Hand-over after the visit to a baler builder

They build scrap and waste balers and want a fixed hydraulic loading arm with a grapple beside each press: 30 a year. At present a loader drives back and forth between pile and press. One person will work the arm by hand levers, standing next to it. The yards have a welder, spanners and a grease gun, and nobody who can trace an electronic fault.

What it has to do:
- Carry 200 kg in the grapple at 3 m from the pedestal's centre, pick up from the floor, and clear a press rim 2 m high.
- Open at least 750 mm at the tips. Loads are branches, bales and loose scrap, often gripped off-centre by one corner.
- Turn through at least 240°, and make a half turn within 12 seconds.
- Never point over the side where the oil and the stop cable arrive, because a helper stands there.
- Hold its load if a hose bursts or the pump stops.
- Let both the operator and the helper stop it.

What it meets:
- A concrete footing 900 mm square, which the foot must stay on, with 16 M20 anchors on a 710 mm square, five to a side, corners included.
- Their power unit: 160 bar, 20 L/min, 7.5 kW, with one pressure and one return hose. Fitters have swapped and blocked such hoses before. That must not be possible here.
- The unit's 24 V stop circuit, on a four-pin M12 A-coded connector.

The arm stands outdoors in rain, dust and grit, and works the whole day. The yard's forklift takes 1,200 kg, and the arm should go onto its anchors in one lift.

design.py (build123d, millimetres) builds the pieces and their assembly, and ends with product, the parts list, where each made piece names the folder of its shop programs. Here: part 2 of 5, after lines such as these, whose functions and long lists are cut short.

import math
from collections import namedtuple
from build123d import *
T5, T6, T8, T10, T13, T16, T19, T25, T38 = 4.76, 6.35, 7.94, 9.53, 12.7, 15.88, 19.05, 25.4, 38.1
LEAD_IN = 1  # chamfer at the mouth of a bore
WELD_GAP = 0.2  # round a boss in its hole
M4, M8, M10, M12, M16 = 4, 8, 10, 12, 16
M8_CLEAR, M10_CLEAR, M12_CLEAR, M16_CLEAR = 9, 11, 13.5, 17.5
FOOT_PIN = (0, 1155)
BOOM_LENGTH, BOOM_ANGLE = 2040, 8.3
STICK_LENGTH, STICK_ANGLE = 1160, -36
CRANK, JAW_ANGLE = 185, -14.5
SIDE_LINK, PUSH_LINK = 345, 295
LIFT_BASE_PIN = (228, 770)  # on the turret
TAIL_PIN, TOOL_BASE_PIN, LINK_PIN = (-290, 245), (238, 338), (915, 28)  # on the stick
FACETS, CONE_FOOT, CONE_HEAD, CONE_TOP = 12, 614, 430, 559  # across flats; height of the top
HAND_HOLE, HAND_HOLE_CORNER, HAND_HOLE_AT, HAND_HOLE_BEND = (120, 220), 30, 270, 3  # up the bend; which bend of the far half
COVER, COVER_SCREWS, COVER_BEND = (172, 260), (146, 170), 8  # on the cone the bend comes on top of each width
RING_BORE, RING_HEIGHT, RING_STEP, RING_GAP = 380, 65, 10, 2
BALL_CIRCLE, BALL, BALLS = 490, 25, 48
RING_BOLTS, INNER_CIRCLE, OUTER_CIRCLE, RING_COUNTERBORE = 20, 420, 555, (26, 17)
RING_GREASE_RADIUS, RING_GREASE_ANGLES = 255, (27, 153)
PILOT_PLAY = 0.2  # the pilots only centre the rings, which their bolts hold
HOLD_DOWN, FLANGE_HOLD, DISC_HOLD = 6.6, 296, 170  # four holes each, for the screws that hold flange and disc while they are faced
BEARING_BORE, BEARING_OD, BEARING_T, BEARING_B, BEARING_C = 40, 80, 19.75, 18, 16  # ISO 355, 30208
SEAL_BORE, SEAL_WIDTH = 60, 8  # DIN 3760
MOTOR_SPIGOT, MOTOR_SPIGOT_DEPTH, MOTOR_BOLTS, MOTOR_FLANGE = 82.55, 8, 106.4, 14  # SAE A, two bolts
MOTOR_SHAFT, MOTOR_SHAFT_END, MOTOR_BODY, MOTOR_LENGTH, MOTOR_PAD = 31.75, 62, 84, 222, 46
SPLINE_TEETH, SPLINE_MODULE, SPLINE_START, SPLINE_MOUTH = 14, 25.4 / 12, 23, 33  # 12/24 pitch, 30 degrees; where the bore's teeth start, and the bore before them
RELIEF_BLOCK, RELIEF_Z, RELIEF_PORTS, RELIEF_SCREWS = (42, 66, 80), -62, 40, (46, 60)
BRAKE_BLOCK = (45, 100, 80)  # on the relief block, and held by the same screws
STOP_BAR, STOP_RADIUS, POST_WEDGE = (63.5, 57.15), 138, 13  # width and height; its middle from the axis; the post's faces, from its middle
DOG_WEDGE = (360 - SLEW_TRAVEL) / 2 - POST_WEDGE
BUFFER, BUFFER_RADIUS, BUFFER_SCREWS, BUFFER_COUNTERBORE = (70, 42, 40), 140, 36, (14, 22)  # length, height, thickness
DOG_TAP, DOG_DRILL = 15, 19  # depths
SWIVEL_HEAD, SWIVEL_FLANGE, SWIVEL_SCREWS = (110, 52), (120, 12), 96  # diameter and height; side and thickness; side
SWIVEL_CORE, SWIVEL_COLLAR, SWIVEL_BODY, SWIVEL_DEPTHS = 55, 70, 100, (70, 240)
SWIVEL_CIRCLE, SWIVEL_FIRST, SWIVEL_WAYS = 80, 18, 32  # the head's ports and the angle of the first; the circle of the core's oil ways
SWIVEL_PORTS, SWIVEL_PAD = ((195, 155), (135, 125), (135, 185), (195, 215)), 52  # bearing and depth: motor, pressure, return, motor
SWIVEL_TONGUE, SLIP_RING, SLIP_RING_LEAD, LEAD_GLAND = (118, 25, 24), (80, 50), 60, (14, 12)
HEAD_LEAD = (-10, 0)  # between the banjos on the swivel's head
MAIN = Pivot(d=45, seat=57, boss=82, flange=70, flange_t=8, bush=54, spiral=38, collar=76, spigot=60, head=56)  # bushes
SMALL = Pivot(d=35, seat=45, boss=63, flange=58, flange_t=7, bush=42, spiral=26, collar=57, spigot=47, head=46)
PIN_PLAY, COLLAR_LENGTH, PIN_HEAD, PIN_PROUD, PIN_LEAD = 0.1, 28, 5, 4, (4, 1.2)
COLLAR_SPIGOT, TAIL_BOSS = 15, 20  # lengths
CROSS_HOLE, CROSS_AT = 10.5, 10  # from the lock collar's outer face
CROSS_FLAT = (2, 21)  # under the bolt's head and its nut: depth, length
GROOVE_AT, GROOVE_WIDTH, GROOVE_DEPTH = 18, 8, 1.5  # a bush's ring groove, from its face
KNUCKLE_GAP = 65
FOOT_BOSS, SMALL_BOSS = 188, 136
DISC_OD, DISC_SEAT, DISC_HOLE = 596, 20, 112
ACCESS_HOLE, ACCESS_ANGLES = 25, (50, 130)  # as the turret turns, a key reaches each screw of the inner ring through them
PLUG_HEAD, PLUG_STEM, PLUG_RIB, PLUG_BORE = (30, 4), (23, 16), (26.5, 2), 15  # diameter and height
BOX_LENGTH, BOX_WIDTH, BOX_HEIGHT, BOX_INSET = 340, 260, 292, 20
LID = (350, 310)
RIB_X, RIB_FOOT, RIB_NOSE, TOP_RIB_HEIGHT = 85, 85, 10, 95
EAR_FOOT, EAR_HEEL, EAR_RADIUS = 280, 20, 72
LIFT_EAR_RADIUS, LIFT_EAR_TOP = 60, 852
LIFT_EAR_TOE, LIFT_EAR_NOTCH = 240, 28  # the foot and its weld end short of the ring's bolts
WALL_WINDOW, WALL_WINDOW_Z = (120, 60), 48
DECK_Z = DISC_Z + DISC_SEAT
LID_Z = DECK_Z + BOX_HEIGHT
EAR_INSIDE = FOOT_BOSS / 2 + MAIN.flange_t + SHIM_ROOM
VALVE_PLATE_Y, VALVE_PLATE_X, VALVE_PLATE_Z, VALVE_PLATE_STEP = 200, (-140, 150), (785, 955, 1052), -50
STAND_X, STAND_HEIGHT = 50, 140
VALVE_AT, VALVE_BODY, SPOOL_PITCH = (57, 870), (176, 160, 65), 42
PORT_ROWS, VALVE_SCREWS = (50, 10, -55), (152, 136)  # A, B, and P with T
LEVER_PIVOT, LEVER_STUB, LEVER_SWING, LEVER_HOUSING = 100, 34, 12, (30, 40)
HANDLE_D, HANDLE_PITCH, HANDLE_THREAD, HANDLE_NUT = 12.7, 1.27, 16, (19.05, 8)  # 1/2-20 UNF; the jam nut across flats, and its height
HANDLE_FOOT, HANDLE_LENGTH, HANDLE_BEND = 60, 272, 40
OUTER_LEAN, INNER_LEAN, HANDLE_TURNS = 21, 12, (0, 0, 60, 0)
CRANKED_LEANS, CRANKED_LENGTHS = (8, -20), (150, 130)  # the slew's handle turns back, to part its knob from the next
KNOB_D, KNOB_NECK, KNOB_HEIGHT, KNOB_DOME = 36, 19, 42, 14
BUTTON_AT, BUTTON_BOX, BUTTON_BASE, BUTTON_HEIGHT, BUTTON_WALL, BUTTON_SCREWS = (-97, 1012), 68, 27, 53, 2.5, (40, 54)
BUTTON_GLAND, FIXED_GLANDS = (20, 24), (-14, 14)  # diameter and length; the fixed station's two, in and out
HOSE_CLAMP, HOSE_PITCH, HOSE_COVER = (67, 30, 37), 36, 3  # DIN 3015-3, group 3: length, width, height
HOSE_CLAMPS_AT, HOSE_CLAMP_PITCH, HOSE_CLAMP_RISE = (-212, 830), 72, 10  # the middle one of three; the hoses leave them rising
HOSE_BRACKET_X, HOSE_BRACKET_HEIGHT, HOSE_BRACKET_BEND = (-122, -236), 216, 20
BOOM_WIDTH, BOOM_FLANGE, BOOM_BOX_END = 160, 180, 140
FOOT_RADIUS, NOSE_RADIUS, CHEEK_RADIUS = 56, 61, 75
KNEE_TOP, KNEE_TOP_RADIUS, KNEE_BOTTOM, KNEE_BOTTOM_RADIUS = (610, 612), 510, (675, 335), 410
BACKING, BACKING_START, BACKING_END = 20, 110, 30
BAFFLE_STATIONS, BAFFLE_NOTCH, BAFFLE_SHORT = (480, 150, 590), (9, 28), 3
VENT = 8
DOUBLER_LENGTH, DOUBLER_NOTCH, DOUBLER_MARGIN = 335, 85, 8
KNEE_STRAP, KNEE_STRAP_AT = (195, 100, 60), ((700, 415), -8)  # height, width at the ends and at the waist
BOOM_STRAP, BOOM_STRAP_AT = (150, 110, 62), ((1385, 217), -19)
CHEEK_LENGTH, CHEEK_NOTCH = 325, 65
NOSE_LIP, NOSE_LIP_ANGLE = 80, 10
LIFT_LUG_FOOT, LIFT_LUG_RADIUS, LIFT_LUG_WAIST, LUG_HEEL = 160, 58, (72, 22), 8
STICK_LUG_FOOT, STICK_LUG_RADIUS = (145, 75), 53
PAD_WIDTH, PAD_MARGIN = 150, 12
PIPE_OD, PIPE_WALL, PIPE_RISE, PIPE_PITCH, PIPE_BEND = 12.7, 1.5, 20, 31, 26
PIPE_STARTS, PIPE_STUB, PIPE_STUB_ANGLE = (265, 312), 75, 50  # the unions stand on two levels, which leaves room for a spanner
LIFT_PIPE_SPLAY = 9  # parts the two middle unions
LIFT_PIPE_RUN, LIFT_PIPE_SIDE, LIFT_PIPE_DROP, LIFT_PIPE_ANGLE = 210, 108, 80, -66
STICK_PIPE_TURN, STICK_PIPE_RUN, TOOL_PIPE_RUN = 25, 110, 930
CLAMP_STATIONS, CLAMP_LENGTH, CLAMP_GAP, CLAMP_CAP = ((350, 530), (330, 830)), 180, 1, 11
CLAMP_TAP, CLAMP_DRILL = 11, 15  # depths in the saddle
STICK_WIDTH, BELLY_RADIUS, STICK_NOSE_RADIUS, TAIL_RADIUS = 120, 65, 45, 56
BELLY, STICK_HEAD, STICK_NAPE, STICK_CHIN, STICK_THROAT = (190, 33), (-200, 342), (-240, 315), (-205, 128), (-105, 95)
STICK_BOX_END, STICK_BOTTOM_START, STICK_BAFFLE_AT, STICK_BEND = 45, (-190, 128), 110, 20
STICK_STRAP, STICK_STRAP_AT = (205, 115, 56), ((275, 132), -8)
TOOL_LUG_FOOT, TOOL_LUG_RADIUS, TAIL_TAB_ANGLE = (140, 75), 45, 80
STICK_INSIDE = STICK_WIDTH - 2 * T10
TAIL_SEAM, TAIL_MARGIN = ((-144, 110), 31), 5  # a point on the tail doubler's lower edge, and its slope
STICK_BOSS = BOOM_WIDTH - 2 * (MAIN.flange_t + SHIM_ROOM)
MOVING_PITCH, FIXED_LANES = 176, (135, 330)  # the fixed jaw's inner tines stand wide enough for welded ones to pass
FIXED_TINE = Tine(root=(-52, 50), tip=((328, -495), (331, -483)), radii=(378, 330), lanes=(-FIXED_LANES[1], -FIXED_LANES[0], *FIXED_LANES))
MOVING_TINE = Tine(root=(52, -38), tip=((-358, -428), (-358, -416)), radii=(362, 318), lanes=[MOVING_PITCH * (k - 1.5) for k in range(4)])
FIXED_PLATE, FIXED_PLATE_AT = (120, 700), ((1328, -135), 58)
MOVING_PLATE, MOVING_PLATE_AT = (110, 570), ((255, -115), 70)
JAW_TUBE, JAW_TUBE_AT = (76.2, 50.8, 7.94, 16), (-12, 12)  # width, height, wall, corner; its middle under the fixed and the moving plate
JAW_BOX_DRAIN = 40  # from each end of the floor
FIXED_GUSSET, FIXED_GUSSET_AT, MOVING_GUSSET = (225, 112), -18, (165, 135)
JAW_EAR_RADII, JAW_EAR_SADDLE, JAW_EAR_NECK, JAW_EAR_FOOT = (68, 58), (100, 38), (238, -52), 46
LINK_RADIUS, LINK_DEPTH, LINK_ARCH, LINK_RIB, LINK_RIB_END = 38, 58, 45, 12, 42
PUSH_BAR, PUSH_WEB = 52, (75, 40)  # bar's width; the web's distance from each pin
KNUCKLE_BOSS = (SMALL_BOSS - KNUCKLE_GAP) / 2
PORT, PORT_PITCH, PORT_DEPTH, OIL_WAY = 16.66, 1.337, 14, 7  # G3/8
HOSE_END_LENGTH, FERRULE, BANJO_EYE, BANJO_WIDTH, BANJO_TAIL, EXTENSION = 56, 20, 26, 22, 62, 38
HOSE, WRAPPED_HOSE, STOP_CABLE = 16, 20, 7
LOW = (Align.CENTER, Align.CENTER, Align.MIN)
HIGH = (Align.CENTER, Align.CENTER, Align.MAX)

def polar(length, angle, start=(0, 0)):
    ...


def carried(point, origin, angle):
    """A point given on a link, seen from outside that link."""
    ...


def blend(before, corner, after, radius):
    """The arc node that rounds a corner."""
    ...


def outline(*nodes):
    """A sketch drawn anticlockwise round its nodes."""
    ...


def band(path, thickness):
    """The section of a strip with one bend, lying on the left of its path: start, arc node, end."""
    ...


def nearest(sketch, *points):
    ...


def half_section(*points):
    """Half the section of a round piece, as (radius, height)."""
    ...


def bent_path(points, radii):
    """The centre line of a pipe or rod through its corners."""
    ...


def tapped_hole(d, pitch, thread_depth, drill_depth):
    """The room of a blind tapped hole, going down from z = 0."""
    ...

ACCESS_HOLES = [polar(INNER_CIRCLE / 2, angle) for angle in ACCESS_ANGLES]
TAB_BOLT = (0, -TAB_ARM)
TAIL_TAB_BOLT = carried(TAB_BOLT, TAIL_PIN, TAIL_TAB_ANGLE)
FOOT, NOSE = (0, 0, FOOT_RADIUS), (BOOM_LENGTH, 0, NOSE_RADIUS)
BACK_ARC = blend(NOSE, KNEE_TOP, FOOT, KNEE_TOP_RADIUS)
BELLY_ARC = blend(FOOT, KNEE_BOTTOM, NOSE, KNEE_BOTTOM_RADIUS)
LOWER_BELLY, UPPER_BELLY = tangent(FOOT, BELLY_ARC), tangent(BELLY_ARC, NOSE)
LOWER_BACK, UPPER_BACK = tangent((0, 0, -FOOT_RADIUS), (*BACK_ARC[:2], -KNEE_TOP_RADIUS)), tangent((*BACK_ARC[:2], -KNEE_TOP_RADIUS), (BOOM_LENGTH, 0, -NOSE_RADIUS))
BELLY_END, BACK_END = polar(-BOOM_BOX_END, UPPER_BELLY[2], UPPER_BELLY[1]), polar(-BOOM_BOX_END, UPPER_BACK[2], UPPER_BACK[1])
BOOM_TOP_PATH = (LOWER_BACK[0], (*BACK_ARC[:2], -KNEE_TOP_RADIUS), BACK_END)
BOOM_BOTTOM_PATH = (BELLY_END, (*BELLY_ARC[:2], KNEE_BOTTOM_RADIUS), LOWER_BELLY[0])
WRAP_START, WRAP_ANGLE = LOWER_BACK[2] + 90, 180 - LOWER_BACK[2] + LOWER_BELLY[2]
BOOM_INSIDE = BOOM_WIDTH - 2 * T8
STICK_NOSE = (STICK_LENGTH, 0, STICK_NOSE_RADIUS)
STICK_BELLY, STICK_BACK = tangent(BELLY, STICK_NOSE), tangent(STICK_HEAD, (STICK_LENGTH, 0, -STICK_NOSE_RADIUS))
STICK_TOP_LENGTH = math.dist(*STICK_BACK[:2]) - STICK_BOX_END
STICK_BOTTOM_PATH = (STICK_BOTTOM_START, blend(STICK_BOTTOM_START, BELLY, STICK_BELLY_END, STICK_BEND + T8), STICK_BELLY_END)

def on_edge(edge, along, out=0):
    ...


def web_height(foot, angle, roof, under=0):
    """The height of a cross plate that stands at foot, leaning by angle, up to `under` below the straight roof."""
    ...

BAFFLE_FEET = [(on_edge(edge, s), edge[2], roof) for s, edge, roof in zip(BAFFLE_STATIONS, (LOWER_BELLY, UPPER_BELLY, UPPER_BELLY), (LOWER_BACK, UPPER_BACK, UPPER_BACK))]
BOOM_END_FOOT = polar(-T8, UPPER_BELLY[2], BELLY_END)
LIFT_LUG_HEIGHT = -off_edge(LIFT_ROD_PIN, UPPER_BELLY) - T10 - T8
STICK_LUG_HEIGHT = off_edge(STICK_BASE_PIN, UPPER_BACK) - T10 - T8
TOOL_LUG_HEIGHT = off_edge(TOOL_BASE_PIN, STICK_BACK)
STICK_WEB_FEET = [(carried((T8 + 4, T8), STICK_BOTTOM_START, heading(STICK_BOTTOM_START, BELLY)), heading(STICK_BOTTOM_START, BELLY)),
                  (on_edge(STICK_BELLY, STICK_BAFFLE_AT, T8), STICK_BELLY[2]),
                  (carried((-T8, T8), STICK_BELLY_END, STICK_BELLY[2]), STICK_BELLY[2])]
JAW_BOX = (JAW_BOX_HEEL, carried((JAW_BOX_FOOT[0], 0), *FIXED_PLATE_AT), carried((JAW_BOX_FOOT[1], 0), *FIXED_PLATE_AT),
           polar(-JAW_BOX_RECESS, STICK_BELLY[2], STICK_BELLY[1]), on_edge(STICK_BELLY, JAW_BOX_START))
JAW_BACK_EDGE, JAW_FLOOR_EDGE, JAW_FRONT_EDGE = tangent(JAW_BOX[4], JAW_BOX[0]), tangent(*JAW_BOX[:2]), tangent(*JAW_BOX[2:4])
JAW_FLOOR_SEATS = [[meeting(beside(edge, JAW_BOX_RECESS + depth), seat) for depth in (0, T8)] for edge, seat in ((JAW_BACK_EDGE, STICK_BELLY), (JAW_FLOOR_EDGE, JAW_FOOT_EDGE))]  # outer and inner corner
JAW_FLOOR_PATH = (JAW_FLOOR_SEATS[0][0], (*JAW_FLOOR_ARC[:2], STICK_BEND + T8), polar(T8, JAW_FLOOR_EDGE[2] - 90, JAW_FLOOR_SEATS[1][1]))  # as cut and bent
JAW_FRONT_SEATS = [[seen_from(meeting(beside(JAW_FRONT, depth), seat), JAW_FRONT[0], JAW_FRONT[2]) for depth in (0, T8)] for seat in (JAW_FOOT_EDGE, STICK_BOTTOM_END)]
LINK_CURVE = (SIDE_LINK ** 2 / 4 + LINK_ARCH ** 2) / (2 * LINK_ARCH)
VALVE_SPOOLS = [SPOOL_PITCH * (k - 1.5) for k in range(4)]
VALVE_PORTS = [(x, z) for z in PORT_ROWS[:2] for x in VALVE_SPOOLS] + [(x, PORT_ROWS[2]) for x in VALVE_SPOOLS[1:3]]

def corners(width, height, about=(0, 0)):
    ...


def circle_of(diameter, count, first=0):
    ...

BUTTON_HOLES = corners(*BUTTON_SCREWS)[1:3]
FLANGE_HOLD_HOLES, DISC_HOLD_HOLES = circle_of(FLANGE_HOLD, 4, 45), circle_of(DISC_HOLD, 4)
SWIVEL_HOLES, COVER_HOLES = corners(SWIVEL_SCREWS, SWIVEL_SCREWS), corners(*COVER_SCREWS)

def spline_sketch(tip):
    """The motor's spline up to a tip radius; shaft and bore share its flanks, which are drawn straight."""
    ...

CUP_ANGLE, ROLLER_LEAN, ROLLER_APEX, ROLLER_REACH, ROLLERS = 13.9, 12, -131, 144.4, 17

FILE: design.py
def make_bearing_cone():  # with its rollers
    taper = math.radians(CUP_ANGLE - ROLLER_LEAN - 0.02)
    low, high, length = 4, 16.4, 12
    race = [(z - ROLLER_APEX) * math.tan(math.radians(ROLLER_LEAN) - taper) + 0.3 for z in (low, high)]
    with BuildPart() as cone:
        revolve(half_section((BEARING_BORE / 2, BEARING_T - BEARING_B), (race[0] + 1, BEARING_T - BEARING_B), (race[0] + 1, low), (race[0], low), (race[1], high), (race[1] + 3, high),
                             (race[1] + 3, BEARING_T), (BEARING_BORE / 2 + 1.5, BEARING_T), (BEARING_BORE / 2, BEARING_T - 1.5)), Axis.Z)
        with Locations(*[Rot(0, 0, 360 * k / ROLLERS) * Pos(0, 0, ROLLER_APEX) * Rot(0, ROLLER_LEAN, 0) * Pos(0, 0, ROLLER_REACH) for k in range(ROLLERS)]):
            Cone((ROLLER_REACH - length / 2) * math.tan(taper), (ROLLER_REACH + length / 2) * math.tan(taper), length)
    return cone.part


def lip_seal(bore, outside, width):
    """A seal with its air side on z = 0."""
    r, h = bore / 2, (outside - bore) / 2
    section = [(0.93, 0), (1, 0.1), (1, 0.9), (0.93, 1), (0.72, 1), (0.72, 0.3), (0.3, 0.3), (0.3, 0.95), (0.18, 0.95), (0, 0.75), (0, 0.65), (0.17, 0.28), (0.18, 0)]
    with BuildPart() as seal:
        revolve(half_section(*[(r + a * h, b * width) for a, b in section]), Axis.Z)
    return seal.part


def make_shaft_seal():
    return lip_seal(SEAL_BORE, BEARING_OD, SEAL_WIDTH)


def make_motor_case():
    r, front = MOTOR_BODY / 2, 110
    with BuildPart() as case:
        with BuildSketch(Plane.XY.offset(-MOTOR_FLANGE)):
            add(outline((0, -MOTOR_BOLTS / 2, 13), (0, 0, 50), (0, MOTOR_BOLTS / 2, 13), (0, 0, 50)))
            with Locations(*circle_of(MOTOR_BOLTS, 2, 90)):
                Circle(M12_CLEAR / 2, mode=Mode.SUBTRACT)
        extrude(amount=MOTOR_FLANGE)
        spigot = (MOTOR_SPIGOT - 0.05) / 2
        revolve(half_section((0, -MOTOR_LENGTH), (r - 3, -MOTOR_LENGTH), (r, 3 - MOTOR_LENGTH), (r, 22 - MOTOR_LENGTH), (r - 1, 23 - MOTOR_LENGTH), (r, 24 - MOTOR_LENGTH), (r, -front - 14),
                             (r - 1, -front - 13), (r, -front - 12), (r, 0), (spigot, 0), (spigot, 5), (spigot - 1, 6), (0, 6)), Axis.Z)
        with Locations((0, 0, RELIEF_Z)):
            Box(MOTOR_PAD, *RELIEF_BLOCK[1:], align=(Align.MAX, Align.CENTER, Align.CENTER))
        with Locations(Plane(origin=(-MOTOR_PAD, 0, RELIEF_Z), x_dir=(0, -1, 0), z_dir=(-1, 0, 0))):
            with Locations(*corners(*RELIEF_SCREWS)):
                Cylinder(4, 18, align=HIGH, mode=Mode.SUBTRACT)
            with GridLocations(0, RELIEF_PORTS, 1, 2):
                Cylinder(OIL_WAY / 2, 22, align=HIGH, mode=Mode.SUBTRACT)
        with Locations((0, 0, -MOTOR_LENGTH)):
            with PolarLocations(r - 11, 7):  # heads of the tie bolts
                Cylinder(6, 5, align=HIGH)
        revolve(half_section((0, 6), (17.55, 6), (17.55, -10), (22.05, -10), (22.05, -front), (0, -front)), Axis.Z, mode=Mode.SUBTRACT)
    return case.part


def make_motor_shaft():
    r, plain = MOTOR_SHAFT / 2, SPLINE_START - 1
    with BuildPart() as shaft:
        revolve(half_section((0, -109.9), (22, -109.9), (22, -10.1), (17.5, -10.1), (17.5, 7), (r, 7), (r, plain), (0, plain)), Axis.Z)
        with BuildSketch(Plane.XY.offset(plain)):
            add(spline_sketch(r))
        extrude(amount=MOTOR_SHAFT_END - plain)
    return shaft.part


RELIEF_COUNTERBORE = 9


def make_relief_block():
    depth, width, height = RELIEF_BLOCK
    with BuildPart() as block:
        Box(width, height, depth, align=LOW)
        chamfer(block.edges().filter_by(Axis.Z), 2)
        with Locations((0, 0, depth)):
            with Locations(*corners(*RELIEF_SCREWS)):
                Hole(M8_CLEAR / 2)
            with GridLocations(0, RELIEF_PORTS, 1, 2):
                Hole(OIL_WAY / 2)
        with BuildSketch(Plane.YZ):  # the two relief cartridges
            with Locations((0, depth / 2)):
                RegularPolygon(11, 6)
        extrude(amount=width / 2 + 10, both=True)
    return block.part


def make_brake_block():
    depth, width, height = BRAKE_BLOCK
    with BuildPart() as block:
        Box(width, height, depth, align=LOW)
        chamfer(block.edges().filter_by(Axis.Z), 2)
        with Locations((0, 0, depth)):
            with Locations(*corners(*RELIEF_SCREWS)):
                CounterBoreHole(M8_CLEAR / 2, 7, RELIEF_COUNTERBORE)
            with GridLocations(0, RELIEF_PORTS, 1, 2):
                CounterBoreHole(OIL_WAY / 2, PORT / 2, PORT_DEPTH)
        with BuildSketch(Plane.YZ):  # the two counterbalance cartridges
            with Locations((0, depth / 2)):
                RegularPolygon(11, 6)
        extrude(amount=width / 2 + 15, both=True)
    return block.part


# ================================================================ slew stop: a post on the top flange, and a dog with two buffers under the turret disc
def stop_width(x, wedge, buffer=0):
    """Half a block's width at x from the axis; its face, or that of the buffer on it, points at the axis."""
    return x * math.tan(math.radians(wedge)) - buffer / math.cos(math.radians(wedge))


def stop_block(wedge, buffer=0):
    inner, outer = STOP_RADIUS - STOP_BAR[0] / 2, STOP_RADIUS + STOP_BAR[0] / 2
    with BuildPart() as block:
        extrude(outline(*[(x, side * stop_width(x, wedge, buffer)) for x, side in ((inner, -1), (outer, -1), (outer, 1), (inner, 1))]), STOP_BAR[1])
    return block.part


def make_stop_post():
    return stop_block(POST_WEDGE)


STOP_ROOM = DECK_Z - T25 - CONE_TOP - T38
BUFFER_SEATS = [Rot(0, 0, side * DOG_WEDGE) * Pos(BUFFER_RADIUS, -side * BUFFER[2], STOP_BAR[1] - STOP_ROOM / 2) * Rot(-90 * side, 0, 0) for side in (1, -1)]
BUFFER_HOLES = circle_of(BUFFER_SCREWS, 2)
DOG_HOLES = [seat * Pos(x, y) for seat in BUFFER_SEATS for x, y in BUFFER_HOLES]


def make_stop_dog():
    with BuildPart() as dog:
        add(stop_block(DOG_WEDGE, BUFFER[2]))
        with Locations(*DOG_HOLES):
            add(tapped_hole(M8, 1.25, DOG_TAP, DOG_DRILL), mode=Mode.SUBTRACT)
    return dog.part


def make_slew_buffer():
    with BuildPart() as buffer:
        Box(*BUFFER, align=LOW)
        with Locations(*[(x, y, BUFFER[2]) for x, y in BUFFER_HOLES]):
            CounterBoreHole(M8_CLEAR / 2, BUFFER_COUNTERBORE[0] / 2, BUFFER_COUNTERBORE[1])
    return buffer.part


# ================================================================ swivel (bought): its core turns with the turret, and the top flange holds its body by a tongue
SWIVEL_TOPS = [Pos(x, y, SWIVEL_HEAD[1]) for x, y in circle_of(SWIVEL_CIRCLE, len(SWIVEL_PORTS), SWIVEL_FIRST)]
SWIVEL_SIDES = [Rot(0, 0, bearing) * Plane.YZ.offset(SWIVEL_PAD).location * Pos(0, -depth) for bearing, depth in SWIVEL_PORTS]
SLIP_RING_GLANDS = [Pos(*HEAD_LEAD, SWIVEL_HEAD[1]), Rot(0, 0, SLIP_RING_LEAD) * Plane.YZ.offset(SLIP_RING[0] / 2).location * Pos(0, -SWIVEL_DEPTHS[1] - SLIP_RING[1] / 2)]


def oil_way(*points, d=OIL_WAY):
    """The room of drillings from point to point; each runs on a little past the one that it meets."""
    with BuildPart() as drillings:
        for k, (start, end) in enumerate(zip(points, points[1:])):
            before, after = (d / 2 + 1) * (k > 0), (d / 2 + 1) * (k < len(points) - 2)
            with Locations(Plane(origin=start, z_dir=Vector(end) - Vector(start)).offset(-before)):
                Cylinder(d / 2, before + math.dist(start, end) + after, align=LOW)
    return drillings.part


def lead_gland():
    with BuildPart() as gland:
        Cylinder(LEAD_GLAND[0] / 2, 2 * LEAD_GLAND[1])
        Cylinder(STOP_CABLE / 2 + 0.1, LEAD_GLAND[1], align=LOW, mode=Mode.SUBTRACT)
    return gland.part


def make_swivel_core():  # its seals, and the slip ring's tracks, are undrawn
    r, collar, (top, bottom) = SWIVEL_CORE / 2 - 0.05, SWIVEL_COLLAR / 2, SWIVEL_DEPTHS
    with BuildPart() as core:
        revolve(half_section((0, SWIVEL_HEAD[1]), (SWIVEL_HEAD[0] / 2 - 1, SWIVEL_HEAD[1]), (SWIVEL_HEAD[0] / 2, SWIVEL_HEAD[1] - 1), (SWIVEL_HEAD[0] / 2, 0), (collar, 0), (collar, 0.1 - top),
                             (r, 0.1 - top), (r, -bottom - 0.1), (collar, -bottom - 0.1), (collar, -bottom - 8), (0, -bottom - 8)), Axis.Z)
        with BuildSketch():
            RectangleRounded(SWIVEL_FLANGE[0], SWIVEL_FLANGE[0], (SWIVEL_FLANGE[0] - SWIVEL_SCREWS) / 2)
            with Locations(*SWIVEL_HOLES):
                Circle(M8_CLEAR / 2, mode=Mode.SUBTRACT)
        extrude(amount=-SWIVEL_FLANGE[1])
        with Locations(SLIP_RING_GLANDS[0]):
            add(lead_gland())
        with Locations(*SWIVEL_TOPS):
            Cylinder(PORT / 2, PORT_DEPTH, align=HIGH, mode=Mode.SUBTRACT)
        for outer, inner, (_, depth) in zip(*[circle_of(d, len(SWIVEL_PORTS), SWIVEL_FIRST) for d in (SWIVEL_CIRCLE, SWIVEL_WAYS)], SWIVEL_PORTS):
            add(oil_way((*outer, SWIVEL_HEAD[1]), (*outer, SWIVEL_HEAD[1] / 2), (*inner, SWIVEL_HEAD[1] / 2), (*inner, -depth), (*outer, -depth)), mode=Mode.SUBTRACT)
    return core.part


def make_swivel_body():  # with the slip ring's housing
    bore, r, cap, (top, bottom) = SWIVEL_CORE / 2, SWIVEL_BODY / 2, SLIP_RING[0] / 2, SWIVEL_DEPTHS
    with BuildPart() as body:
        with Locations((0, 0, -top)):
            Cylinder(r, bottom - top, align=HIGH)
            Cylinder(cap, bottom - top + SLIP_RING[1], align=HIGH)
            Box(*SWIVEL_TONGUE, align=(Align.MIN, Align.CENTER, Align.MAX))
        with Locations(SLIP_RING_GLANDS[1]):
            add(lead_gland())
        with Locations(*SWIVEL_SIDES):
            Cylinder(BANJO_EYE / 2 + 1, PORT_DEPTH, align=HIGH)
            CounterBoreHole(OIL_WAY / 2, PORT / 2, PORT_DEPTH, SWIVEL_PAD)
        revolve(half_section((0, -top), (bore, -top), (bore, -bottom), (cap - 3, -bottom), (cap - 3, 3 - bottom - SLIP_RING[1]), (0, 3 - bottom - SLIP_RING[1])), Axis.Z, mode=Mode.SUBTRACT)
        with Locations(*[(0, 0, -depth) for _, depth in SWIVEL_PORTS]):  # a gallery round the core for each line
            Cylinder(bore + 5, OIL_WAY + 3, mode=Mode.SUBTRACT)
    return body.part


# ================================================================ turret
def make_turret_disc():
    pilot, low = (BALL_CIRCLE - PILOT_PLAY) / 2 + RING_GAP, DISC_SEAT - T25
    with BuildPart() as disc:
        revolve(half_section((DISC_HOLE / 2, low), (pilot - 1, low), (pilot, low + 1), (pilot, 0), (DISC_OD / 2, 0), (DISC_OD / 2, DISC_SEAT), (DISC_HOLE / 2, DISC_SEAT)), Axis.Z)
        with Locations(*circle_of(OUTER_CIRCLE, RING_BOLTS)):
            Hole(M16_CLEAR / 2)
        with Locations(*[polar(RING_GREASE_RADIUS, a) for a in RING_GREASE_ANGLES]):
            Hole(M10 / 2)
        with Locations(*DISC_HOLD_HOLES):
            Hole(HOLD_DOWN / 2)
        with Locations(*ACCESS_HOLES):
            Hole(ACCESS_HOLE / 2)
        with Locations(*SWIVEL_HOLES):
            Hole(M8 / 2)
    return disc.part


def make_access_plug():  # its ribs are drawn free, standing into the hole's wall
    with BuildPart() as plug:
        Cylinder(PLUG_HEAD[0] / 2, PLUG_HEAD[1], align=LOW)
        fillet(plug.edges().group_by(Axis.Z)[-1], 1.5)
        Cylinder(PLUG_STEM[0] / 2, PLUG_STEM[1], align=HIGH)
        with Locations(*[(0, 0, -PLUG_STEM[1] * k / 4) for k in range(1, 4)]):
            Cylinder(PLUG_RIB[0] / 2, PLUG_RIB[1])
        Cylinder(PLUG_BORE / 2, PLUG_STEM[1], align=HIGH, mode=Mode.SUBTRACT)
    return plug.part


def turret_wall(length, window=False):
    with BuildPart() as wall:
        with BuildSketch():
            Rectangle(length, BOX_HEIGHT, align=(Align.CENTER, Align.MIN))
            if window:
                with Locations((0, WALL_WINDOW_Z)):
                    SlotOverall(*WALL_WINDOW, mode=Mode.SUBTRACT)
        extrude(amount=T13)
    return wall.part


def make_near_wall():
    return turret_wall(BOX_LENGTH)


def make_far_wall():
    return turret_wall(BOX_LENGTH, window=True)


def make_end_wall():
    return turret_wall(BOX_WIDTH - 2 * T13)


REAR_WALL_HOLES = corners(*COVER_SCREWS, (0, BOX_HEIGHT / 2))


def make_rear_wall():  # its hand hole reaches the swivel's head
    with BuildPart() as wall:
        add(make_end_wall())
        with BuildSketch():
            with Locations((0, BOX_HEIGHT / 2)):
                RectangleRounded(*HAND_HOLE, HAND_HOLE_CORNER)
            with Locations(*REAR_WALL_HOLES):
                Circle(M8 / 2)
        extrude(amount=T13, mode=Mode.SUBTRACT)
    return wall.part


def make_turret_cover():
    with BuildPart() as cover:
        with BuildSketch():
            RectangleRounded(*COVER, 10)
            with Locations(*COVER_HOLES):
                Circle(M8_CLEAR / 2, mode=Mode.SUBTRACT)
        extrude(amount=T5)
    return cover.part


def flat_plate(length, width, thickness, radius=0):
    with BuildPart() as plate:
        with BuildSketch() as sketch:
            Rectangle(length, width)
            if radius:
                fillet(sketch.vertices(), radius)
        extrude(amount=thickness)
    return plate.part


def make_turret_lid():
    return flat_plate(*LID, T16, 5)


def gusset(foot, height, head, thickness):
    with BuildPart() as rib:
        extrude(outline((0, 0), (foot, 0), (foot, RIB_NOSE), (head, height), (0, height)), thickness)
    return rib.part


def make_wall_rib():
    return gusset(RIB_FOOT, BOX_HEIGHT, (LID[1] - BOX_WIDTH) / 2 - RIB_NOSE, T16)


def make_ear_rib():
    return gusset(LID[1] / 2 - EAR_INSIDE - T19, TOP_RIB_HEIGHT, RIB_NOSE / 2, T16)


def make_boom_ear():
    foot = LID_Z + T16 - FOOT_PIN[1]
    with BuildPart() as ear:
        with BuildSketch():
            add(outline((-EAR_FOOT / 2, foot), (EAR_FOOT / 2, foot), (EAR_FOOT / 2, foot + EAR_HEEL), (0, 0, EAR_RADIUS), (-EAR_FOOT / 2, foot + EAR_HEEL)))
            Circle(MAIN.spigot / 2 + WELD_GAP, mode=Mode.SUBTRACT)
        extrude(amount=T19)
    return ear.part


def lug(*nodes):
    """One of two plates that carry a cylinder's pin, at the origin."""
    with BuildPart() as part:
        with BuildSketch():
            add(outline(*nodes))
            Circle(SMALL.d / 2, mode=Mode.SUBTRACT)
            with Locations(TAB_BOLT):
                Circle(M8 / 2, mode=Mode.SUBTRACT)
        extrude(amount=T16)
        chamfer(part.edges().group_by(Axis.Z)[0].filter_by(lambda edge: abs(edge.length - math.pi * SMALL.d) < 0.01), LEAD_IN)
    return part.part


def make_lift_ear():
    wall, deck, top = BOX_LENGTH / 2 - BOX_INSET - LIFT_BASE_PIN[0], DECK_Z - LIFT_BASE_PIN[1], LIFT_EAR_TOP - LIFT_BASE_PIN[1]
    shoulder = blend((LIFT_EAR_RADIUS, deck), (LIFT_EAR_RADIUS, top - 12), (wall, top), LIFT_EAR_RADIUS)
    toe = LIFT_EAR_TOE - LIFT_BASE_PIN[0]
    return lug((wall + RIB_NOSE, deck), (toe, deck), (toe, deck + RIB_NOSE), (LIFT_EAR_RADIUS, deck + LIFT_EAR_NOTCH), shoulder, (wall, top), (wall, deck + RIB_NOSE))


def make_valve_stand():
    return flat_plate(VALVE_PLATE_Y - BOX_WIDTH / 2, STAND_HEIGHT, T13)


VALVE_HOLES = corners(*VALVE_SCREWS)
BUTTON_PLACE = (BUTTON_AT[0] - VALVE_AT[0], BUTTON_AT[1] - VALVE_AT[1])
BUTTON_PLATE_HOLES = [(BUTTON_PLACE[0] - x, BUTTON_PLACE[1] + y) for x, y in BUTTON_HOLES]


def make_valve_plate():
    left, right, step = (x - VALVE_AT[0] for x in (*VALVE_PLATE_X, VALVE_PLATE_STEP))
    low, mid, high = (z - VALVE_AT[1] for z in VALVE_PLATE_Z)
    with BuildPart() as plate:
        with BuildSketch() as sketch:
            add(outline((left, low), (right, low), (right, mid), (step, mid), (step, high), (left, high)))
            fillet(sketch.vertices(), 8)
            with Locations(*VALVE_HOLES):
                Circle(M8 / 2, mode=Mode.SUBTRACT)
            with Locations(*BUTTON_PLATE_HOLES):
                Circle(M4 / 2, mode=Mode.SUBTRACT)
        extrude(amount=T10)
    return plate.part


# The six hoses to the boom pass three twin clamps, in line with the valve's lower banjos.
HOSE_BRACKET_Y = VALVE_PLATE_Y + T10 + VALVE_BODY[2] + (BANJO_WIDTH - HOSE_CLAMP[2]) / 2
HOSE_BRACKET_ENDS = (HOSE_BRACKET_X[0], VALVE_PLATE_Y + T10), (HOSE_BRACKET_X[1], HOSE_BRACKET_Y)
HOSE_BRACKET_PATH = (HOSE_BRACKET_ENDS[0], blend(HOSE_BRACKET_ENDS[0], (HOSE_BRACKET_X[0], HOSE_BRACKET_Y), HOSE_BRACKET_ENDS[1], HOSE_BRACKET_BEND + T8), HOSE_BRACKET_ENDS[1])
HOSE_CLAMP_SEATS = [Plane(origin=(HOSE_CLAMPS_AT[0], HOSE_BRACKET_Y, k * HOSE_CLAMP_PITCH), x_dir=(0, 0, 1), z_dir=(0, 1, 0)).location * Rot(0, 0, HOSE_CLAMP_RISE) for k in (1, 0, -1)]


def make_hose_bracket():
    with BuildPart() as bracket:
        add(bent_strip(HOSE_BRACKET_PATH, T8, HOSE_BRACKET_HEIGHT))
        with Locations(*HOSE_CLAMP_SEATS):
            Cylinder(M8 / 2, T8, align=HIGH, mode=Mode.SUBTRACT)
    return bracket.part


def make_hose_shell():  # half a twin clamp, drawn shut on its hoses, which lie along y on z = 0
    length, width, height = HOSE_CLAMP
    with BuildPart() as shell:
        with BuildSketch():
            RectangleRounded(length, width, 2)
            Circle(M8_CLEAR / 2, mode=Mode.SUBTRACT)
        extrude(amount=height / 2)
        with GridLocations(HOSE_PITCH, 0, 2, 1):
            Cylinder(WRAPPED_HOSE / 2, width, rotation=(90, 0, 0), mode=Mode.SUBTRACT)
    return shell.part


def make_hose_cover():
    with BuildPart() as cover:
        with BuildSketch():
            RectangleRounded(HOSE_CLAMP[0] - 2, HOSE_CLAMP[1], 2)
            Circle(M8_CLEAR / 2, mode=Mode.SUBTRACT)
        extrude(amount=HOSE_COVER)
    return cover.part


# ================================================================ valve, levers, stop buttons
LEVER_D, LEVER_HUB = 20, 12


def make_valve_body():  # its spools are left undrawn
    length, height, depth = VALVE_BODY
    with BuildPart() as body:
        Box(length, height, depth, align=LOW)
        chamfer(body.edges().filter_by(Axis.Z), 3)
        with Locations(*[(x, height / 2, depth / 2) for x in VALVE_SPOOLS]):
            Box(*LEVER_HOUSING, LEVER_HOUSING[1], align=(Align.CENTER, Align.MIN, Align.CENTER))
        with BuildSketch(Plane.XZ.offset(height / 2)):  # caps of the centring springs
            with Locations(*[(x, depth / 2) for x in VALVE_SPOOLS]):
                Circle(14)
        extrude(amount=24)
        with BuildSketch(Plane.YZ.offset(length / 2)):  # main relief valve
            with Locations((PORT_ROWS[2] / 2, depth / 2)):
                RegularPolygon(14, 6)
        extrude(amount=35)
        with Locations((0, 0, depth)):
            with Locations(*VALVE_PORTS):
                CounterBoreHole(OIL_WAY / 2, PORT / 2, PORT_DEPTH, depth / 2)
            with Locations(*VALVE_HOLES):
                Hole(M8_CLEAR / 2)
        for x in VALVE_SPOOLS:
            with BuildSketch(Plane(origin=(x, LEVER_PIVOT, depth / 2), x_dir=(0, 1, 0), z_dir=(1, 0, 0))):
                Circle(LEVER_HUB + 0.05)
                for lean in (-LEVER_SWING, 0, LEVER_SWING):
                    Rectangle(LEVER_STUB, LEVER_D, rotation=lean, align=(Align.MIN, Align.CENTER))
            extrude(amount=LEVER_D / 2 + 0.1, both=True, mode=Mode.SUBTRACT)
    return body.part


def make_valve_lever():
    with BuildPart() as lever:
        Cylinder(LEVER_HUB, LEVER_D, rotation=(0, 90, 0))
        Box(LEVER_D, LEVER_D, LEVER_STUB, align=LOW)
        with Locations((0, 0, LEVER_STUB)):
            Cylinder(HANDLE_D / 2, HANDLE_THREAD + 2, align=HIGH, mode=Mode.SUBTRACT)
    return lever.part


def handle_path(leans, lengths):
    points = [(0, 0), (0, HANDLE_FOOT)]
    for lean, length in zip(leans, lengths):
        points.append(polar(length, 90 - lean, points[-1]))
    return [(x, 0, z) for x, z in points], [HANDLE_BEND] * len(leans)


OUTER_HANDLE, INNER_HANDLE = (handle_path([lean], [HANDLE_LENGTH]) for lean in (OUTER_LEAN, INNER_LEAN))
CRANKED_HANDLE = handle_path(CRANKED_LEANS, CRANKED_LENGTHS)


def bent_bar(points, radii, diameter, wall=0):
    with BuildPart() as bar:
        with BuildSketch(Plane(origin=points[0], z_dir=Vector(points[1]) - Vector(points[0]))):
            Circle(diameter / 2)
            if wall:
                Circle(diameter / 2 - wall, mode=Mode.SUBTRACT)
        sweep(path=bent_path(points, radii))
    return bar.part


def make_outer_handle():
    return bent_bar(*OUTER_HANDLE, HANDLE_D)


def make_inner_handle():
    return bent_bar(*INNER_HANDLE, HANDLE_D)


def make_cranked_handle():
    return bent_bar(*CRANKED_HANDLE, HANDLE_D)


def make_knob():
    with BuildPart() as knob:
        with BuildSketch(Plane.XZ):
            add(outline((0, 0), (KNOB_NECK / 2, 0), (KNOB_D / 2 - KNOB_DOME, KNOB_HEIGHT - KNOB_DOME, KNOB_DOME), (0, KNOB_HEIGHT)))
        revolve(axis=Axis.Z)
        Cylinder(HANDLE_D / 2, HANDLE_THREAD, align=LOW, mode=Mode.SUBTRACT)
    return knob.part


def button_gland(x):
    return Location((x, BUTTON_WALL - BUTTON_BOX / 2, BUTTON_BASE / 2), (90, 0, 0))


def button_base(glands):
    with BuildPart() as base:
        with BuildSketch():
            RectangleRounded(BUTTON_BOX, BUTTON_BOX, 5)
        extrude(amount=BUTTON_BASE)
        with BuildSketch(Plane.XY.offset(BUTTON_WALL)):
            RectangleRounded(BUTTON_BOX - 2 * BUTTON_WALL, BUTTON_BOX - 2 * BUTTON_WALL, 3)
        extrude(amount=BUTTON_BASE, mode=Mode.SUBTRACT)
        with Locations(*BUTTON_HOLES):
            Hole(2.25)
        with Locations(*map(button_gland, glands)):
            Cylinder(BUTTON_GLAND[0] / 2, BUTTON_GLAND[1], align=LOW)
            Cylinder(STOP_CABLE / 2 + 0.1, BUTTON_GLAND[1], align=LOW, mode=Mode.SUBTRACT)
    return base.part


def make_button_base():
    return button_base([0])


def make_fixed_button_base():
    return button_base(FIXED_GLANDS)


def make_button_lid():
    with BuildPart() as lid:
        with BuildSketch(Plane.XY.offset(BUTTON_BASE)):
            RectangleRounded(BUTTON_BOX, BUTTON_BOX, 5)
        extrude(amount=BUTTON_HEIGHT - BUTTON_BASE)
        fillet(lid.edges().group_by(Axis.Z)[-1], 2)
        with BuildSketch(Plane.XY.offset(BUTTON_BASE)):
            RectangleRounded(BUTTON_BOX - 2 * BUTTON_WALL, BUTTON_BOX - 2 * BUTTON_WALL, 3)
        extrude(amount=BUTTON_HEIGHT - BUTTON_BASE - BUTTON_WALL, mode=Mode.SUBTRACT)
        Hole(11.1)
    return lid.part


def make_button_head():  # with its contact block
    with BuildPart() as head:
        revolve(half_section((0, -36), (14.5, -36), (14.5, -BUTTON_WALL), (11, -BUTTON_WALL), (11, 0), (14.75, 0), (14.75, 11), (9, 11), (9, 20), (20, 20), (20, 39), (0, 39)), Axis.Z)
        fillet(head.edges().group_by(Axis.Z)[-1], 9)
    return head.part


# ================================================================ boom
def make_boom_side():
    with BuildPart() as side:
        with BuildSketch():
            add(outline(FOOT, BELLY_ARC, BELLY_END, BACK_END, BACK_ARC))
            Circle(MAIN.boss / 2 + WELD_GAP, mode=Mode.SUBTRACT)
        extrude(amount=T8)
    return side.part


def bent_strip(path, thickness, width):
    with BuildPart() as strip:
        extrude(band(path, thickness), width / 2, both=True)
    return strip.part


def make_boom_top():
    return bent_strip(BOOM_TOP_PATH, T10, BOOM_FLANGE)


def make_boom_bottom():
    return bent_strip(BOOM_BOTTOM_PATH, T10, BOOM_FLANGE)


def make_foot_wrap():
    with BuildPart() as wrap:
        revolve(half_section((FOOT_RADIUS, -BOOM_FLANGE / 2), (FOOT_RADIUS + T6, -BOOM_FLANGE / 2), (FOOT_RADIUS + T6, BOOM_FLANGE / 2), (FOOT_RADIUS, BOOM_FLANGE / 2)), Axis.Z, WRAP_ANGLE)
    return wrap.part


def make_top_backing():
    with BuildPart() as strip:
        extrude(band((polar(-BACKING_END, UPPER_BACK[2], BACK_END), BACK_ARC, on_edge(LOWER_BACK, BACKING_START)), BACKING), T5)
    return strip.part


def make_bottom_backing():
    with BuildPart() as strip:
        extrude(band((on_edge(LOWER_BELLY, BACKING_START), BELLY_ARC, polar(-BACKING_END, UPPER_BELLY[2], BELLY_END)), BACKING), T5)
    return strip.part


def cross_plate(width, height, notched=False):
    with BuildPart() as plate:
        with BuildSketch():
            Rectangle(width, height, align=(Align.CENTER, Align.MIN))
            if notched:
                with Locations(*corners(width, height, (0, height / 2))):
                    Rectangle(2 * BAFFLE_NOTCH[0], 2 * BAFFLE_NOTCH[1], mode=Mode.SUBTRACT)
            else:
                with Locations((0, height / 2)):
                    Circle(VENT / 2, mode=Mode.SUBTRACT)
        extrude(amount=T6 if notched else T8)
    return plate.part

def make_foot_baffle():
    return cross_plate(BOOM_INSIDE, math.floor(web_height(*BAFFLE_FEET[0], BAFFLE_SHORT)), notched=True)


def make_knee_baffle():
    return cross_plate(BOOM_INSIDE, math.floor(web_height(*BAFFLE_FEET[1], BAFFLE_SHORT)), notched=True)


def make_lug_baffle():
    return cross_plate(BOOM_INSIDE, math.floor(web_height(*BAFFLE_FEET[2], BAFFLE_SHORT)), notched=True)


def make_boom_end():
    return cross_plate(BOOM_INSIDE, web_height(BOOM_END_FOOT, UPPER_BELLY[2], UPPER_BACK))


def make_foot_doubler():
    low, high = on_edge(LOWER_BELLY, DOUBLER_LENGTH, DOUBLER_MARGIN), on_edge(LOWER_BACK, DOUBLER_LENGTH, -DOUBLER_MARGIN)
    axis = (LOWER_BELLY[2] + LOWER_BACK[2]) / 2
    lips = polar(RIB_NOSE, axis + 90, low), polar(RIB_NOSE, axis - 90, high)
    with BuildPart() as doubler:
        with BuildSketch():
            add(outline((0, 0, FOOT_RADIUS - DOUBLER_MARGIN + 4), low, lips[0], blend(lips[0], polar(DOUBLER_LENGTH - DOUBLER_NOTCH - 15, axis), lips[1], 35), lips[1], high))
            Circle(MAIN.boss / 2 + WELD_GAP, mode=Mode.SUBTRACT)
        extrude(amount=T6)
    return doubler.part


def strap(height, ends, waist):
    with BuildPart() as part:
        with BuildSketch():
            with BuildLine():
                for side in (-1, 1):
                    ThreePointArc((side * ends / 2, -height / 2), (side * waist / 2, 0), (side * ends / 2, height / 2))
                    Line((-ends / 2, side * height / 2), (ends / 2, side * height / 2))
            make_face()
        extrude(amount=T6)
    return part.part


def make_knee_strap():
    return strap(*KNEE_STRAP)


def make_boom_strap():
    return strap(*BOOM_STRAP)


def make_nose_cheek():
    def edge_point(edge, back, inward):
        x, y = carried((-back, inward), edge[1], edge[2])
        return x - BOOM_LENGTH, y

    axis = (UPPER_BELLY[2] + UPPER_BACK[2]) / 2
    low, high = edge_point(UPPER_BELLY, CHEEK_LENGTH, DOUBLER_MARGIN), edge_point(UPPER_BACK, CHEEK_LENGTH, -DOUBLER_MARGIN)
    lips = polar(RIB_NOSE, axis - 90, high), polar(RIB_NOSE, axis + 90, low)
    with BuildPart() as cheek:
        with BuildSketch():
            add(outline(low, edge_point(UPPER_BELLY, BOOM_BOX_END - 8, DOUBLER_MARGIN), edge_point(UPPER_BELLY, BOOM_BOX_END - 30, NOSE_RADIUS - CHEEK_RADIUS - 4), (0, 0, CHEEK_RADIUS),
                        edge_point(UPPER_BACK, BOOM_BOX_END - 8, -DOUBLER_MARGIN), high, lips[0], blend(lips[0], polar(CHEEK_NOTCH + 8 - CHEEK_LENGTH, axis), lips[1], 25), lips[1]))
            Circle(MAIN.spigot / 2 + WELD_GAP, mode=Mode.SUBTRACT)
        extrude(amount=T16)
    return cheek.part


def make_nose_lip():
    return flat_plate(NOSE_LIP, BOOM_FLANGE, T6)


def make_lift_lug():
    foot, heel, crown = LIFT_LUG_FOOT, LUG_HEEL - LIFT_LUG_HEIGHT, (0, 0, LIFT_LUG_RADIUS)
    x, y = LIFT_LUG_WAIST
    return lug((-foot, -LIFT_LUG_HEIGHT), (foot, -LIFT_LUG_HEIGHT), (foot, heel), blend((foot, heel), (x, -y), crown, 70), crown, blend(crown, (-x, -y), (-foot, heel), 70), (-foot, heel))


def sloped_lug(foot, height, radius):
    return lug((-foot[0], -height), (foot[1], -height), (0, 0, radius), (-foot[0], LUG_HEEL - height))


def make_stick_lug():
    return sloped_lug(STICK_LUG_FOOT, STICK_LUG_HEIGHT, STICK_LUG_RADIUS)


def make_lift_pad():
    return flat_plate(2 * (LIFT_LUG_FOOT + PAD_MARGIN), PAD_WIDTH, T8, 10)


def make_stick_pad():
    return flat_plate(sum(STICK_LUG_FOOT) + 2 * PAD_MARGIN, PAD_WIDTH, T8, 10)


# ================================================================ pipes on the boom
PIPE_OUT = T10 + PIPE_RISE
PIPE_KNEE = KNEE_TOP_RADIUS + PIPE_OUT
LOWER_BACK_LENGTH = math.dist(*LOWER_BACK[:2])
PIPE_LANES = [PIPE_PITCH * (k + 0.5) for k in range(3)]  # lift, stick, tool


def pipe_start(level, splay=0):
    corner = on_edge(LOWER_BACK, PIPE_STARTS[level], PIPE_OUT)
    return [(*polar(-PIPE_STUB, LOWER_BACK[2] - PIPE_STUB_ANGLE, corner), splay), (*corner, 0)]


def knee_pipe_path(level, turn, run):
    cut = PIPE_KNEE * math.tan(math.radians(turn / 2))
    corner = on_edge(LOWER_BACK, LOWER_BACK_LENGTH + cut, PIPE_OUT)
    return pipe_start(level) + [(*corner, 0), (*polar(cut + run, LOWER_BACK[2] - turn, corner), 0)], [PIPE_BEND, PIPE_KNEE]


def lift_pipe_path(side):
    corner, out = on_edge(LOWER_BACK, LOWER_BACK_LENGTH + LIFT_PIPE_RUN, PIPE_OUT), side * (LIFT_PIPE_SIDE - PIPE_LANES[0])
    return pipe_start(0, side * LIFT_PIPE_SPLAY) + [(*corner, 0), (*corner, out), (*polar(LIFT_PIPE_DROP, LIFT_PIPE_ANGLE, corner), out)], [PIPE_BEND] * 3


STICK_PIPE = knee_pipe_path(1, STICK_PIPE_TURN, STICK_PIPE_RUN)
TOOL_PIPE = knee_pipe_path(0, LOWER_BACK[2] - UPPER_BACK[2], TOOL_PIPE_RUN)


def make_near_lift_pipe():
    return bent_bar(*lift_pipe_path(1), PIPE_OD, PIPE_WALL)


def make_far_lift_pipe():
    return bent_bar(*lift_pipe_path(-1), PIPE_OD, PIPE_WALL)


def make_stick_pipe():
    return bent_bar(*STICK_PIPE, PIPE_OD, PIPE_WALL)


def make_tool_pipe():
    return bent_bar(*TOOL_PIPE, PIPE_OD, PIPE_WALL)


CLAMP_SCREWS = (-PIPE_PITCH, PIPE_PITCH)


def clamp_half(depth):
    """Half a pipe clamp; the pipes' centres lie on y = 0."""
    with BuildPart() as half:
        with BuildSketch():
            with Locations((0, CLAMP_GAP / 2)):
                Rectangle(CLAMP_LENGTH, depth - CLAMP_GAP / 2, align=(Align.CENTER, Align.MIN))
            with GridLocations(PIPE_PITCH, 0, 6, 1):
                Circle(PIPE_OD / 2, mode=Mode.SUBTRACT)
        extrude(amount=T19)
    return half.part


def make_pipe_saddle():
    with BuildPart() as saddle:
        add(clamp_half(PIPE_RISE))
        with Locations(*[Location((x, CLAMP_GAP / 2, T19 / 2), (90, 0, 0)) for x in CLAMP_SCREWS]):
            add(tapped_hole(M8, 1.25, CLAMP_TAP, CLAMP_DRILL), mode=Mode.SUBTRACT)
    return saddle.part


def make_pipe_cap():
    with BuildPart() as cap:
        add(clamp_half(CLAMP_CAP))
        with Locations(*[Location((x, 0, T19 / 2), (90, 0, 0)) for x in CLAMP_SCREWS]):
            Hole(M8_CLEAR / 2)
    return cap.part


# ================================================================ stick and fixed jaw
def stick_outline():
    with BuildSketch() as sketch:
        add(outline((0, 0, BELLY_RADIUS), BELLY, STICK_NOSE, STICK_HEAD, STICK_NAPE, (*TAIL_PIN, TAIL_RADIUS), STICK_CHIN, STICK_THROAT))
        fillet(nearest(sketch, STICK_CHIN, STICK_THROAT, STICK_NAPE), 60)
    return sketch.sketch


def make_stick_side():
    with BuildPart() as side:
        with BuildSketch():
            add(stick_outline())
            Circle(MAIN.boss / 2 + WELD_GAP, mode=Mode.SUBTRACT)
            with Locations(LINK_PIN, (STICK_LENGTH, 0)):
                Circle(SMALL.boss / 2 + WELD_GAP, mode=Mode.SUBTRACT)
            with Locations(TAIL_PIN):
                Circle(SMALL.collar / 2 + WELD_GAP, mode=Mode.SUBTRACT)
            with Locations(TAIL_TAB_BOLT):
                Circle(M8 / 2, mode=Mode.SUBTRACT)
        extrude(amount=T10)
    return side.part


def make_tail_doubler():
    with BuildPart() as doubler:
        with BuildSketch():
            add(stick_outline())
            offset(amount=-TAIL_MARGIN)
            split(bisect_by=Plane(origin=TAIL_SEAM[0], z_dir=polar(1, TAIL_SEAM[1] + 90)))
            with Locations(TAIL_PIN):
                Circle(SMALL.collar / 2 + WELD_GAP, mode=Mode.SUBTRACT)
            with Locations(TAIL_TAB_BOLT):
                Circle(M8_CLEAR / 2, mode=Mode.SUBTRACT)
        extrude(amount=T5)
    return doubler.part


def make_stick_top():
    return flat_plate(STICK_TOP_LENGTH, STICK_INSIDE, T8)


def make_stick_bottom():
    return bent_strip(STICK_BOTTOM_PATH, T8, STICK_INSIDE)


def stick_web(k):
    return cross_plate(STICK_INSIDE, web_height(*STICK_WEB_FEET[k], STICK_BACK, T8 + 0.3))


def make_stick_tail_plate():
    return stick_web(0)


def make_stick_baffle():
    return stick_web(1)


def make_stick_nose_plate():
    return stick_web(2)


def make_stick_strap():
    return strap(*STICK_STRAP)


def make_tool_lug():
    return sloped_lug(TOOL_LUG_FOOT, TOOL_LUG_HEIGHT, TOOL_LUG_RADIUS)


def make_jaw_box_side():
    with BuildPart() as side:
        extrude(outline(*JAW_BOX), T10)
    return side.part


def make_jaw_box_floor():
    (top, inner_top), (foot, inner_foot) = JAW_FLOOR_SEATS
    start, bend, end = JAW_FLOOR_PATH
    with BuildPart() as floor:
        extrude(outline(top, bend, foot, inner_foot, (*bend[:2], -STICK_BEND), inner_top), STICK_INSIDE / 2, both=True)
        with Locations(*[lying(at(Pos(), polar(way * JAW_BOX_DRAIN, edge[2], point), edge[2])) for point, edge, way in ((start, JAW_BACK_EDGE, 1), (end, JAW_FLOOR_EDGE, -1))]):
            Cylinder(VENT / 2, T8, align=LOW, mode=Mode.SUBTRACT)
    return floor.part


def make_jaw_box_front():
    (foot, inner_foot), (top, inner_top) = JAW_FRONT_SEATS
    with BuildPart() as front:
        extrude(outline(foot, top, inner_top, inner_foot), STICK_INSIDE / 2, both=True)
    return front.part


def make_fixed_jaw_plate():
    return flat_plate(*FIXED_PLATE, T13, 5)


def make_fixed_gusset():
    return gusset(*FIXED_GUSSET, RIB_NOSE, T25)


def tine(size):
    hand = math.copysign(1, size.tip[0][0])
    with BuildPart() as part:
        with BuildSketch():
            with BuildLine():
                Line((size.root[0], 0), (size.root[1], 0))
                for x, tip, radius in zip(size.root, size.tip, size.radii):
                    RadiusArc((x, 0), tip, -hand * radius)
                Line(*size.tip)
            make_face()
        extrude(amount=T19, dir=(0, 0, 1))
    return part.part


def make_fixed_tine():
    return tine(FIXED_TINE)


def make_moving_tine():
    return tine(MOVING_TINE)


FIXED_SPAN, MIDDLE_SPAN, MOVING_SPAN = (pitch - T19 for pitch in (FIXED_LANES[1] - FIXED_LANES[0], 2 * FIXED_LANES[0], MOVING_PITCH))


def jaw_tube(span):
    """It lies under the cross plate from tine to tine, and carries an outer tine's twist to the middle."""
    width, height, wall, corner = JAW_TUBE
    with BuildPart() as tube:
        with BuildSketch():
            RectangleRounded(width, height, corner)
            RectangleRounded(width - 2 * wall, height - 2 * wall, corner - wall, mode=Mode.SUBTRACT)
        extrude(amount=span / 2, both=True)
        with Locations(Rot(90, 0, 0)):
            Cylinder(VENT / 2, height, align=LOW, mode=Mode.SUBTRACT)
    return tube.part


def make_fixed_jaw_tube():
    return jaw_tube(FIXED_SPAN)


def make_middle_jaw_tube():
    return jaw_tube(MIDDLE_SPAN)


def make_moving_jaw_tube():
    return jaw_tube(MOVING_SPAN)


# ================================================================ moving jaw and links
def make_jaw_ear():
    pivot, crank = (0, 0, JAW_EAR_RADII[0]), (CRANK, 0, JAW_EAR_RADII[1])
    heel, toe = (carried((x, 0), *MOVING_PLATE_AT) for x in (-JAW_EAR_FOOT, JAW_EAR_FOOT))
    with BuildPart() as ear:
        with BuildSketch():
            add(outline(pivot, heel, toe, JAW_EAR_NECK, crank, blend(crank, JAW_EAR_SADDLE, pivot, 50)))
            with Locations((0, 0), (CRANK, 0)):
                Circle(SMALL.spigot / 2 + WELD_GAP, mode=Mode.SUBTRACT)
        extrude(amount=T16)
    return ear.part


def make_moving_jaw_plate():
    return flat_plate(*MOVING_PLATE, T13, 5)


def make_moving_gusset():
    return gusset(*MOVING_GUSSET, RIB_NOSE, T13)


def link_arc(depth, short):
    """An arched bar between the side link's pins, ending `short` before each."""
    centre = (SIDE_LINK / 2, LINK_ARCH - LINK_CURVE)
    half = math.degrees(math.asin(SIDE_LINK / 2 / LINK_CURVE) - short / LINK_CURVE)
    with BuildSketch() as sketch:
        with BuildLine():
            radii = (LINK_CURVE - depth / 2, LINK_CURVE + depth / 2)
            for radius in radii:
                CenterArc(centre, radius, 90 - half, 2 * half)
            for angle in (90 - half, 90 + half):
                Line(*[polar(radius, angle, centre) for radius in radii])
        make_face()
    return sketch.sketch


def make_side_link():
    with BuildPart() as link:
        with BuildSketch():
            add(link_arc(LINK_DEPTH, 0))
            with Locations((0, 0), (SIDE_LINK, 0)):
                Circle(LINK_RADIUS)
                Circle(SMALL.spigot / 2 + WELD_GAP, mode=Mode.SUBTRACT)
        extrude(amount=T16, dir=(0, 0, 1))
    return link.part


def make_link_rib():
    with BuildPart() as rib:
        extrude(link_arc(LINK_RIB, LINK_RIB_END), T13, dir=(0, 0, 1))
    return rib.part


def make_push_bar():
    cope = math.sqrt(SMALL.boss ** 2 - PUSH_BAR ** 2) / 2 + 3
    with BuildPart() as bar:
        with BuildSketch():
            with Locations((PUSH_LINK / 2, 0)):
                Rectangle(PUSH_LINK - 2 * cope, PUSH_BAR)
            with Locations((0, 0), (PUSH_LINK, 0)):
                Circle(SMALL.boss / 2, mode=Mode.SUBTRACT)
        extrude(amount=T16)
    return bar.part


def make_push_web():
    return flat_plate(PUSH_LINK - sum(PUSH_WEB), KNUCKLE_GAP, T13)


# ================================================================ bosses, bushes and pins
def sleeve(bore, outside, length):
    """A turned tube with a chamfer at each edge, standing on z = 0."""
    with BuildPart() as part:
        Cylinder(outside / 2, length, align=LOW)
        Hole(bore / 2)
        chamfer(part.edges().filter_by(GeomType.CIRCLE), 1)
    return part.part


def make_foot_boss():
    return sleeve(MAIN.seat, MAIN.boss, FOOT_BOSS)


def make_stick_boss():
    return sleeve(MAIN.seat, MAIN.boss, STICK_BOSS)


def make_small_boss():
    return sleeve(SMALL.seat, SMALL.boss, SMALL_BOSS)


KNUCKLE_NIPPLE = Location((-SMALL.boss / 2, 0, KNUCKLE_BOSS + SMALL.flange_t - GROOVE_AT), (0, -90, 0))


def make_knuckle_boss():  # the pin's grease doesn't pass the rod eye, so each boss has a nipple of its own
    with BuildPart() as boss:
        add(sleeve(SMALL.seat, SMALL.boss, KNUCKLE_BOSS))
        with Locations(KNUCKLE_NIPPLE):
            Hole(M10 / 2, SMALL.boss / 2)
    return boss.part


def make_tail_boss():
    return sleeve(SMALL.d, SMALL.collar, TAIL_BOSS)


def collar(size, locking):
    """Its outer face lies on z = 0, and its spigot stands in the fork's plate."""
    bore, r, spigot, end = size.d / 2, size.collar / 2, size.spigot / 2, COLLAR_LENGTH + COLLAR_SPIGOT
    with BuildPart() as part:
        revolve(half_section((bore + 1, 0), (r - 1, 0), (r, 1), (r, COLLAR_LENGTH - 1), (r - 1, COLLAR_LENGTH), (spigot, COLLAR_LENGTH), (spigot, end - 1), (spigot - 1, end),
                             (bore + 1, end), (bore, end - 1), (bore, 1)), Axis.Z)
        if locking:
            with Locations(Location((0, 0, CROSS_AT), (90, 0, 0))):
                Hole(CROSS_HOLE / 2)
            with GridLocations(0, 2 * r, 1, 2):
                Box(2 * r, 2 * CROSS_FLAT[0], CROSS_FLAT[1], align=LOW, mode=Mode.SUBTRACT)
    return part.part


def make_main_collar():
    return collar(MAIN, locking=False)


def make_main_lock_collar():
    return collar(MAIN, locking=True)


def make_small_collar():
    return collar(SMALL, locking=False)


def make_small_lock_collar():
    return collar(SMALL, locking=True)
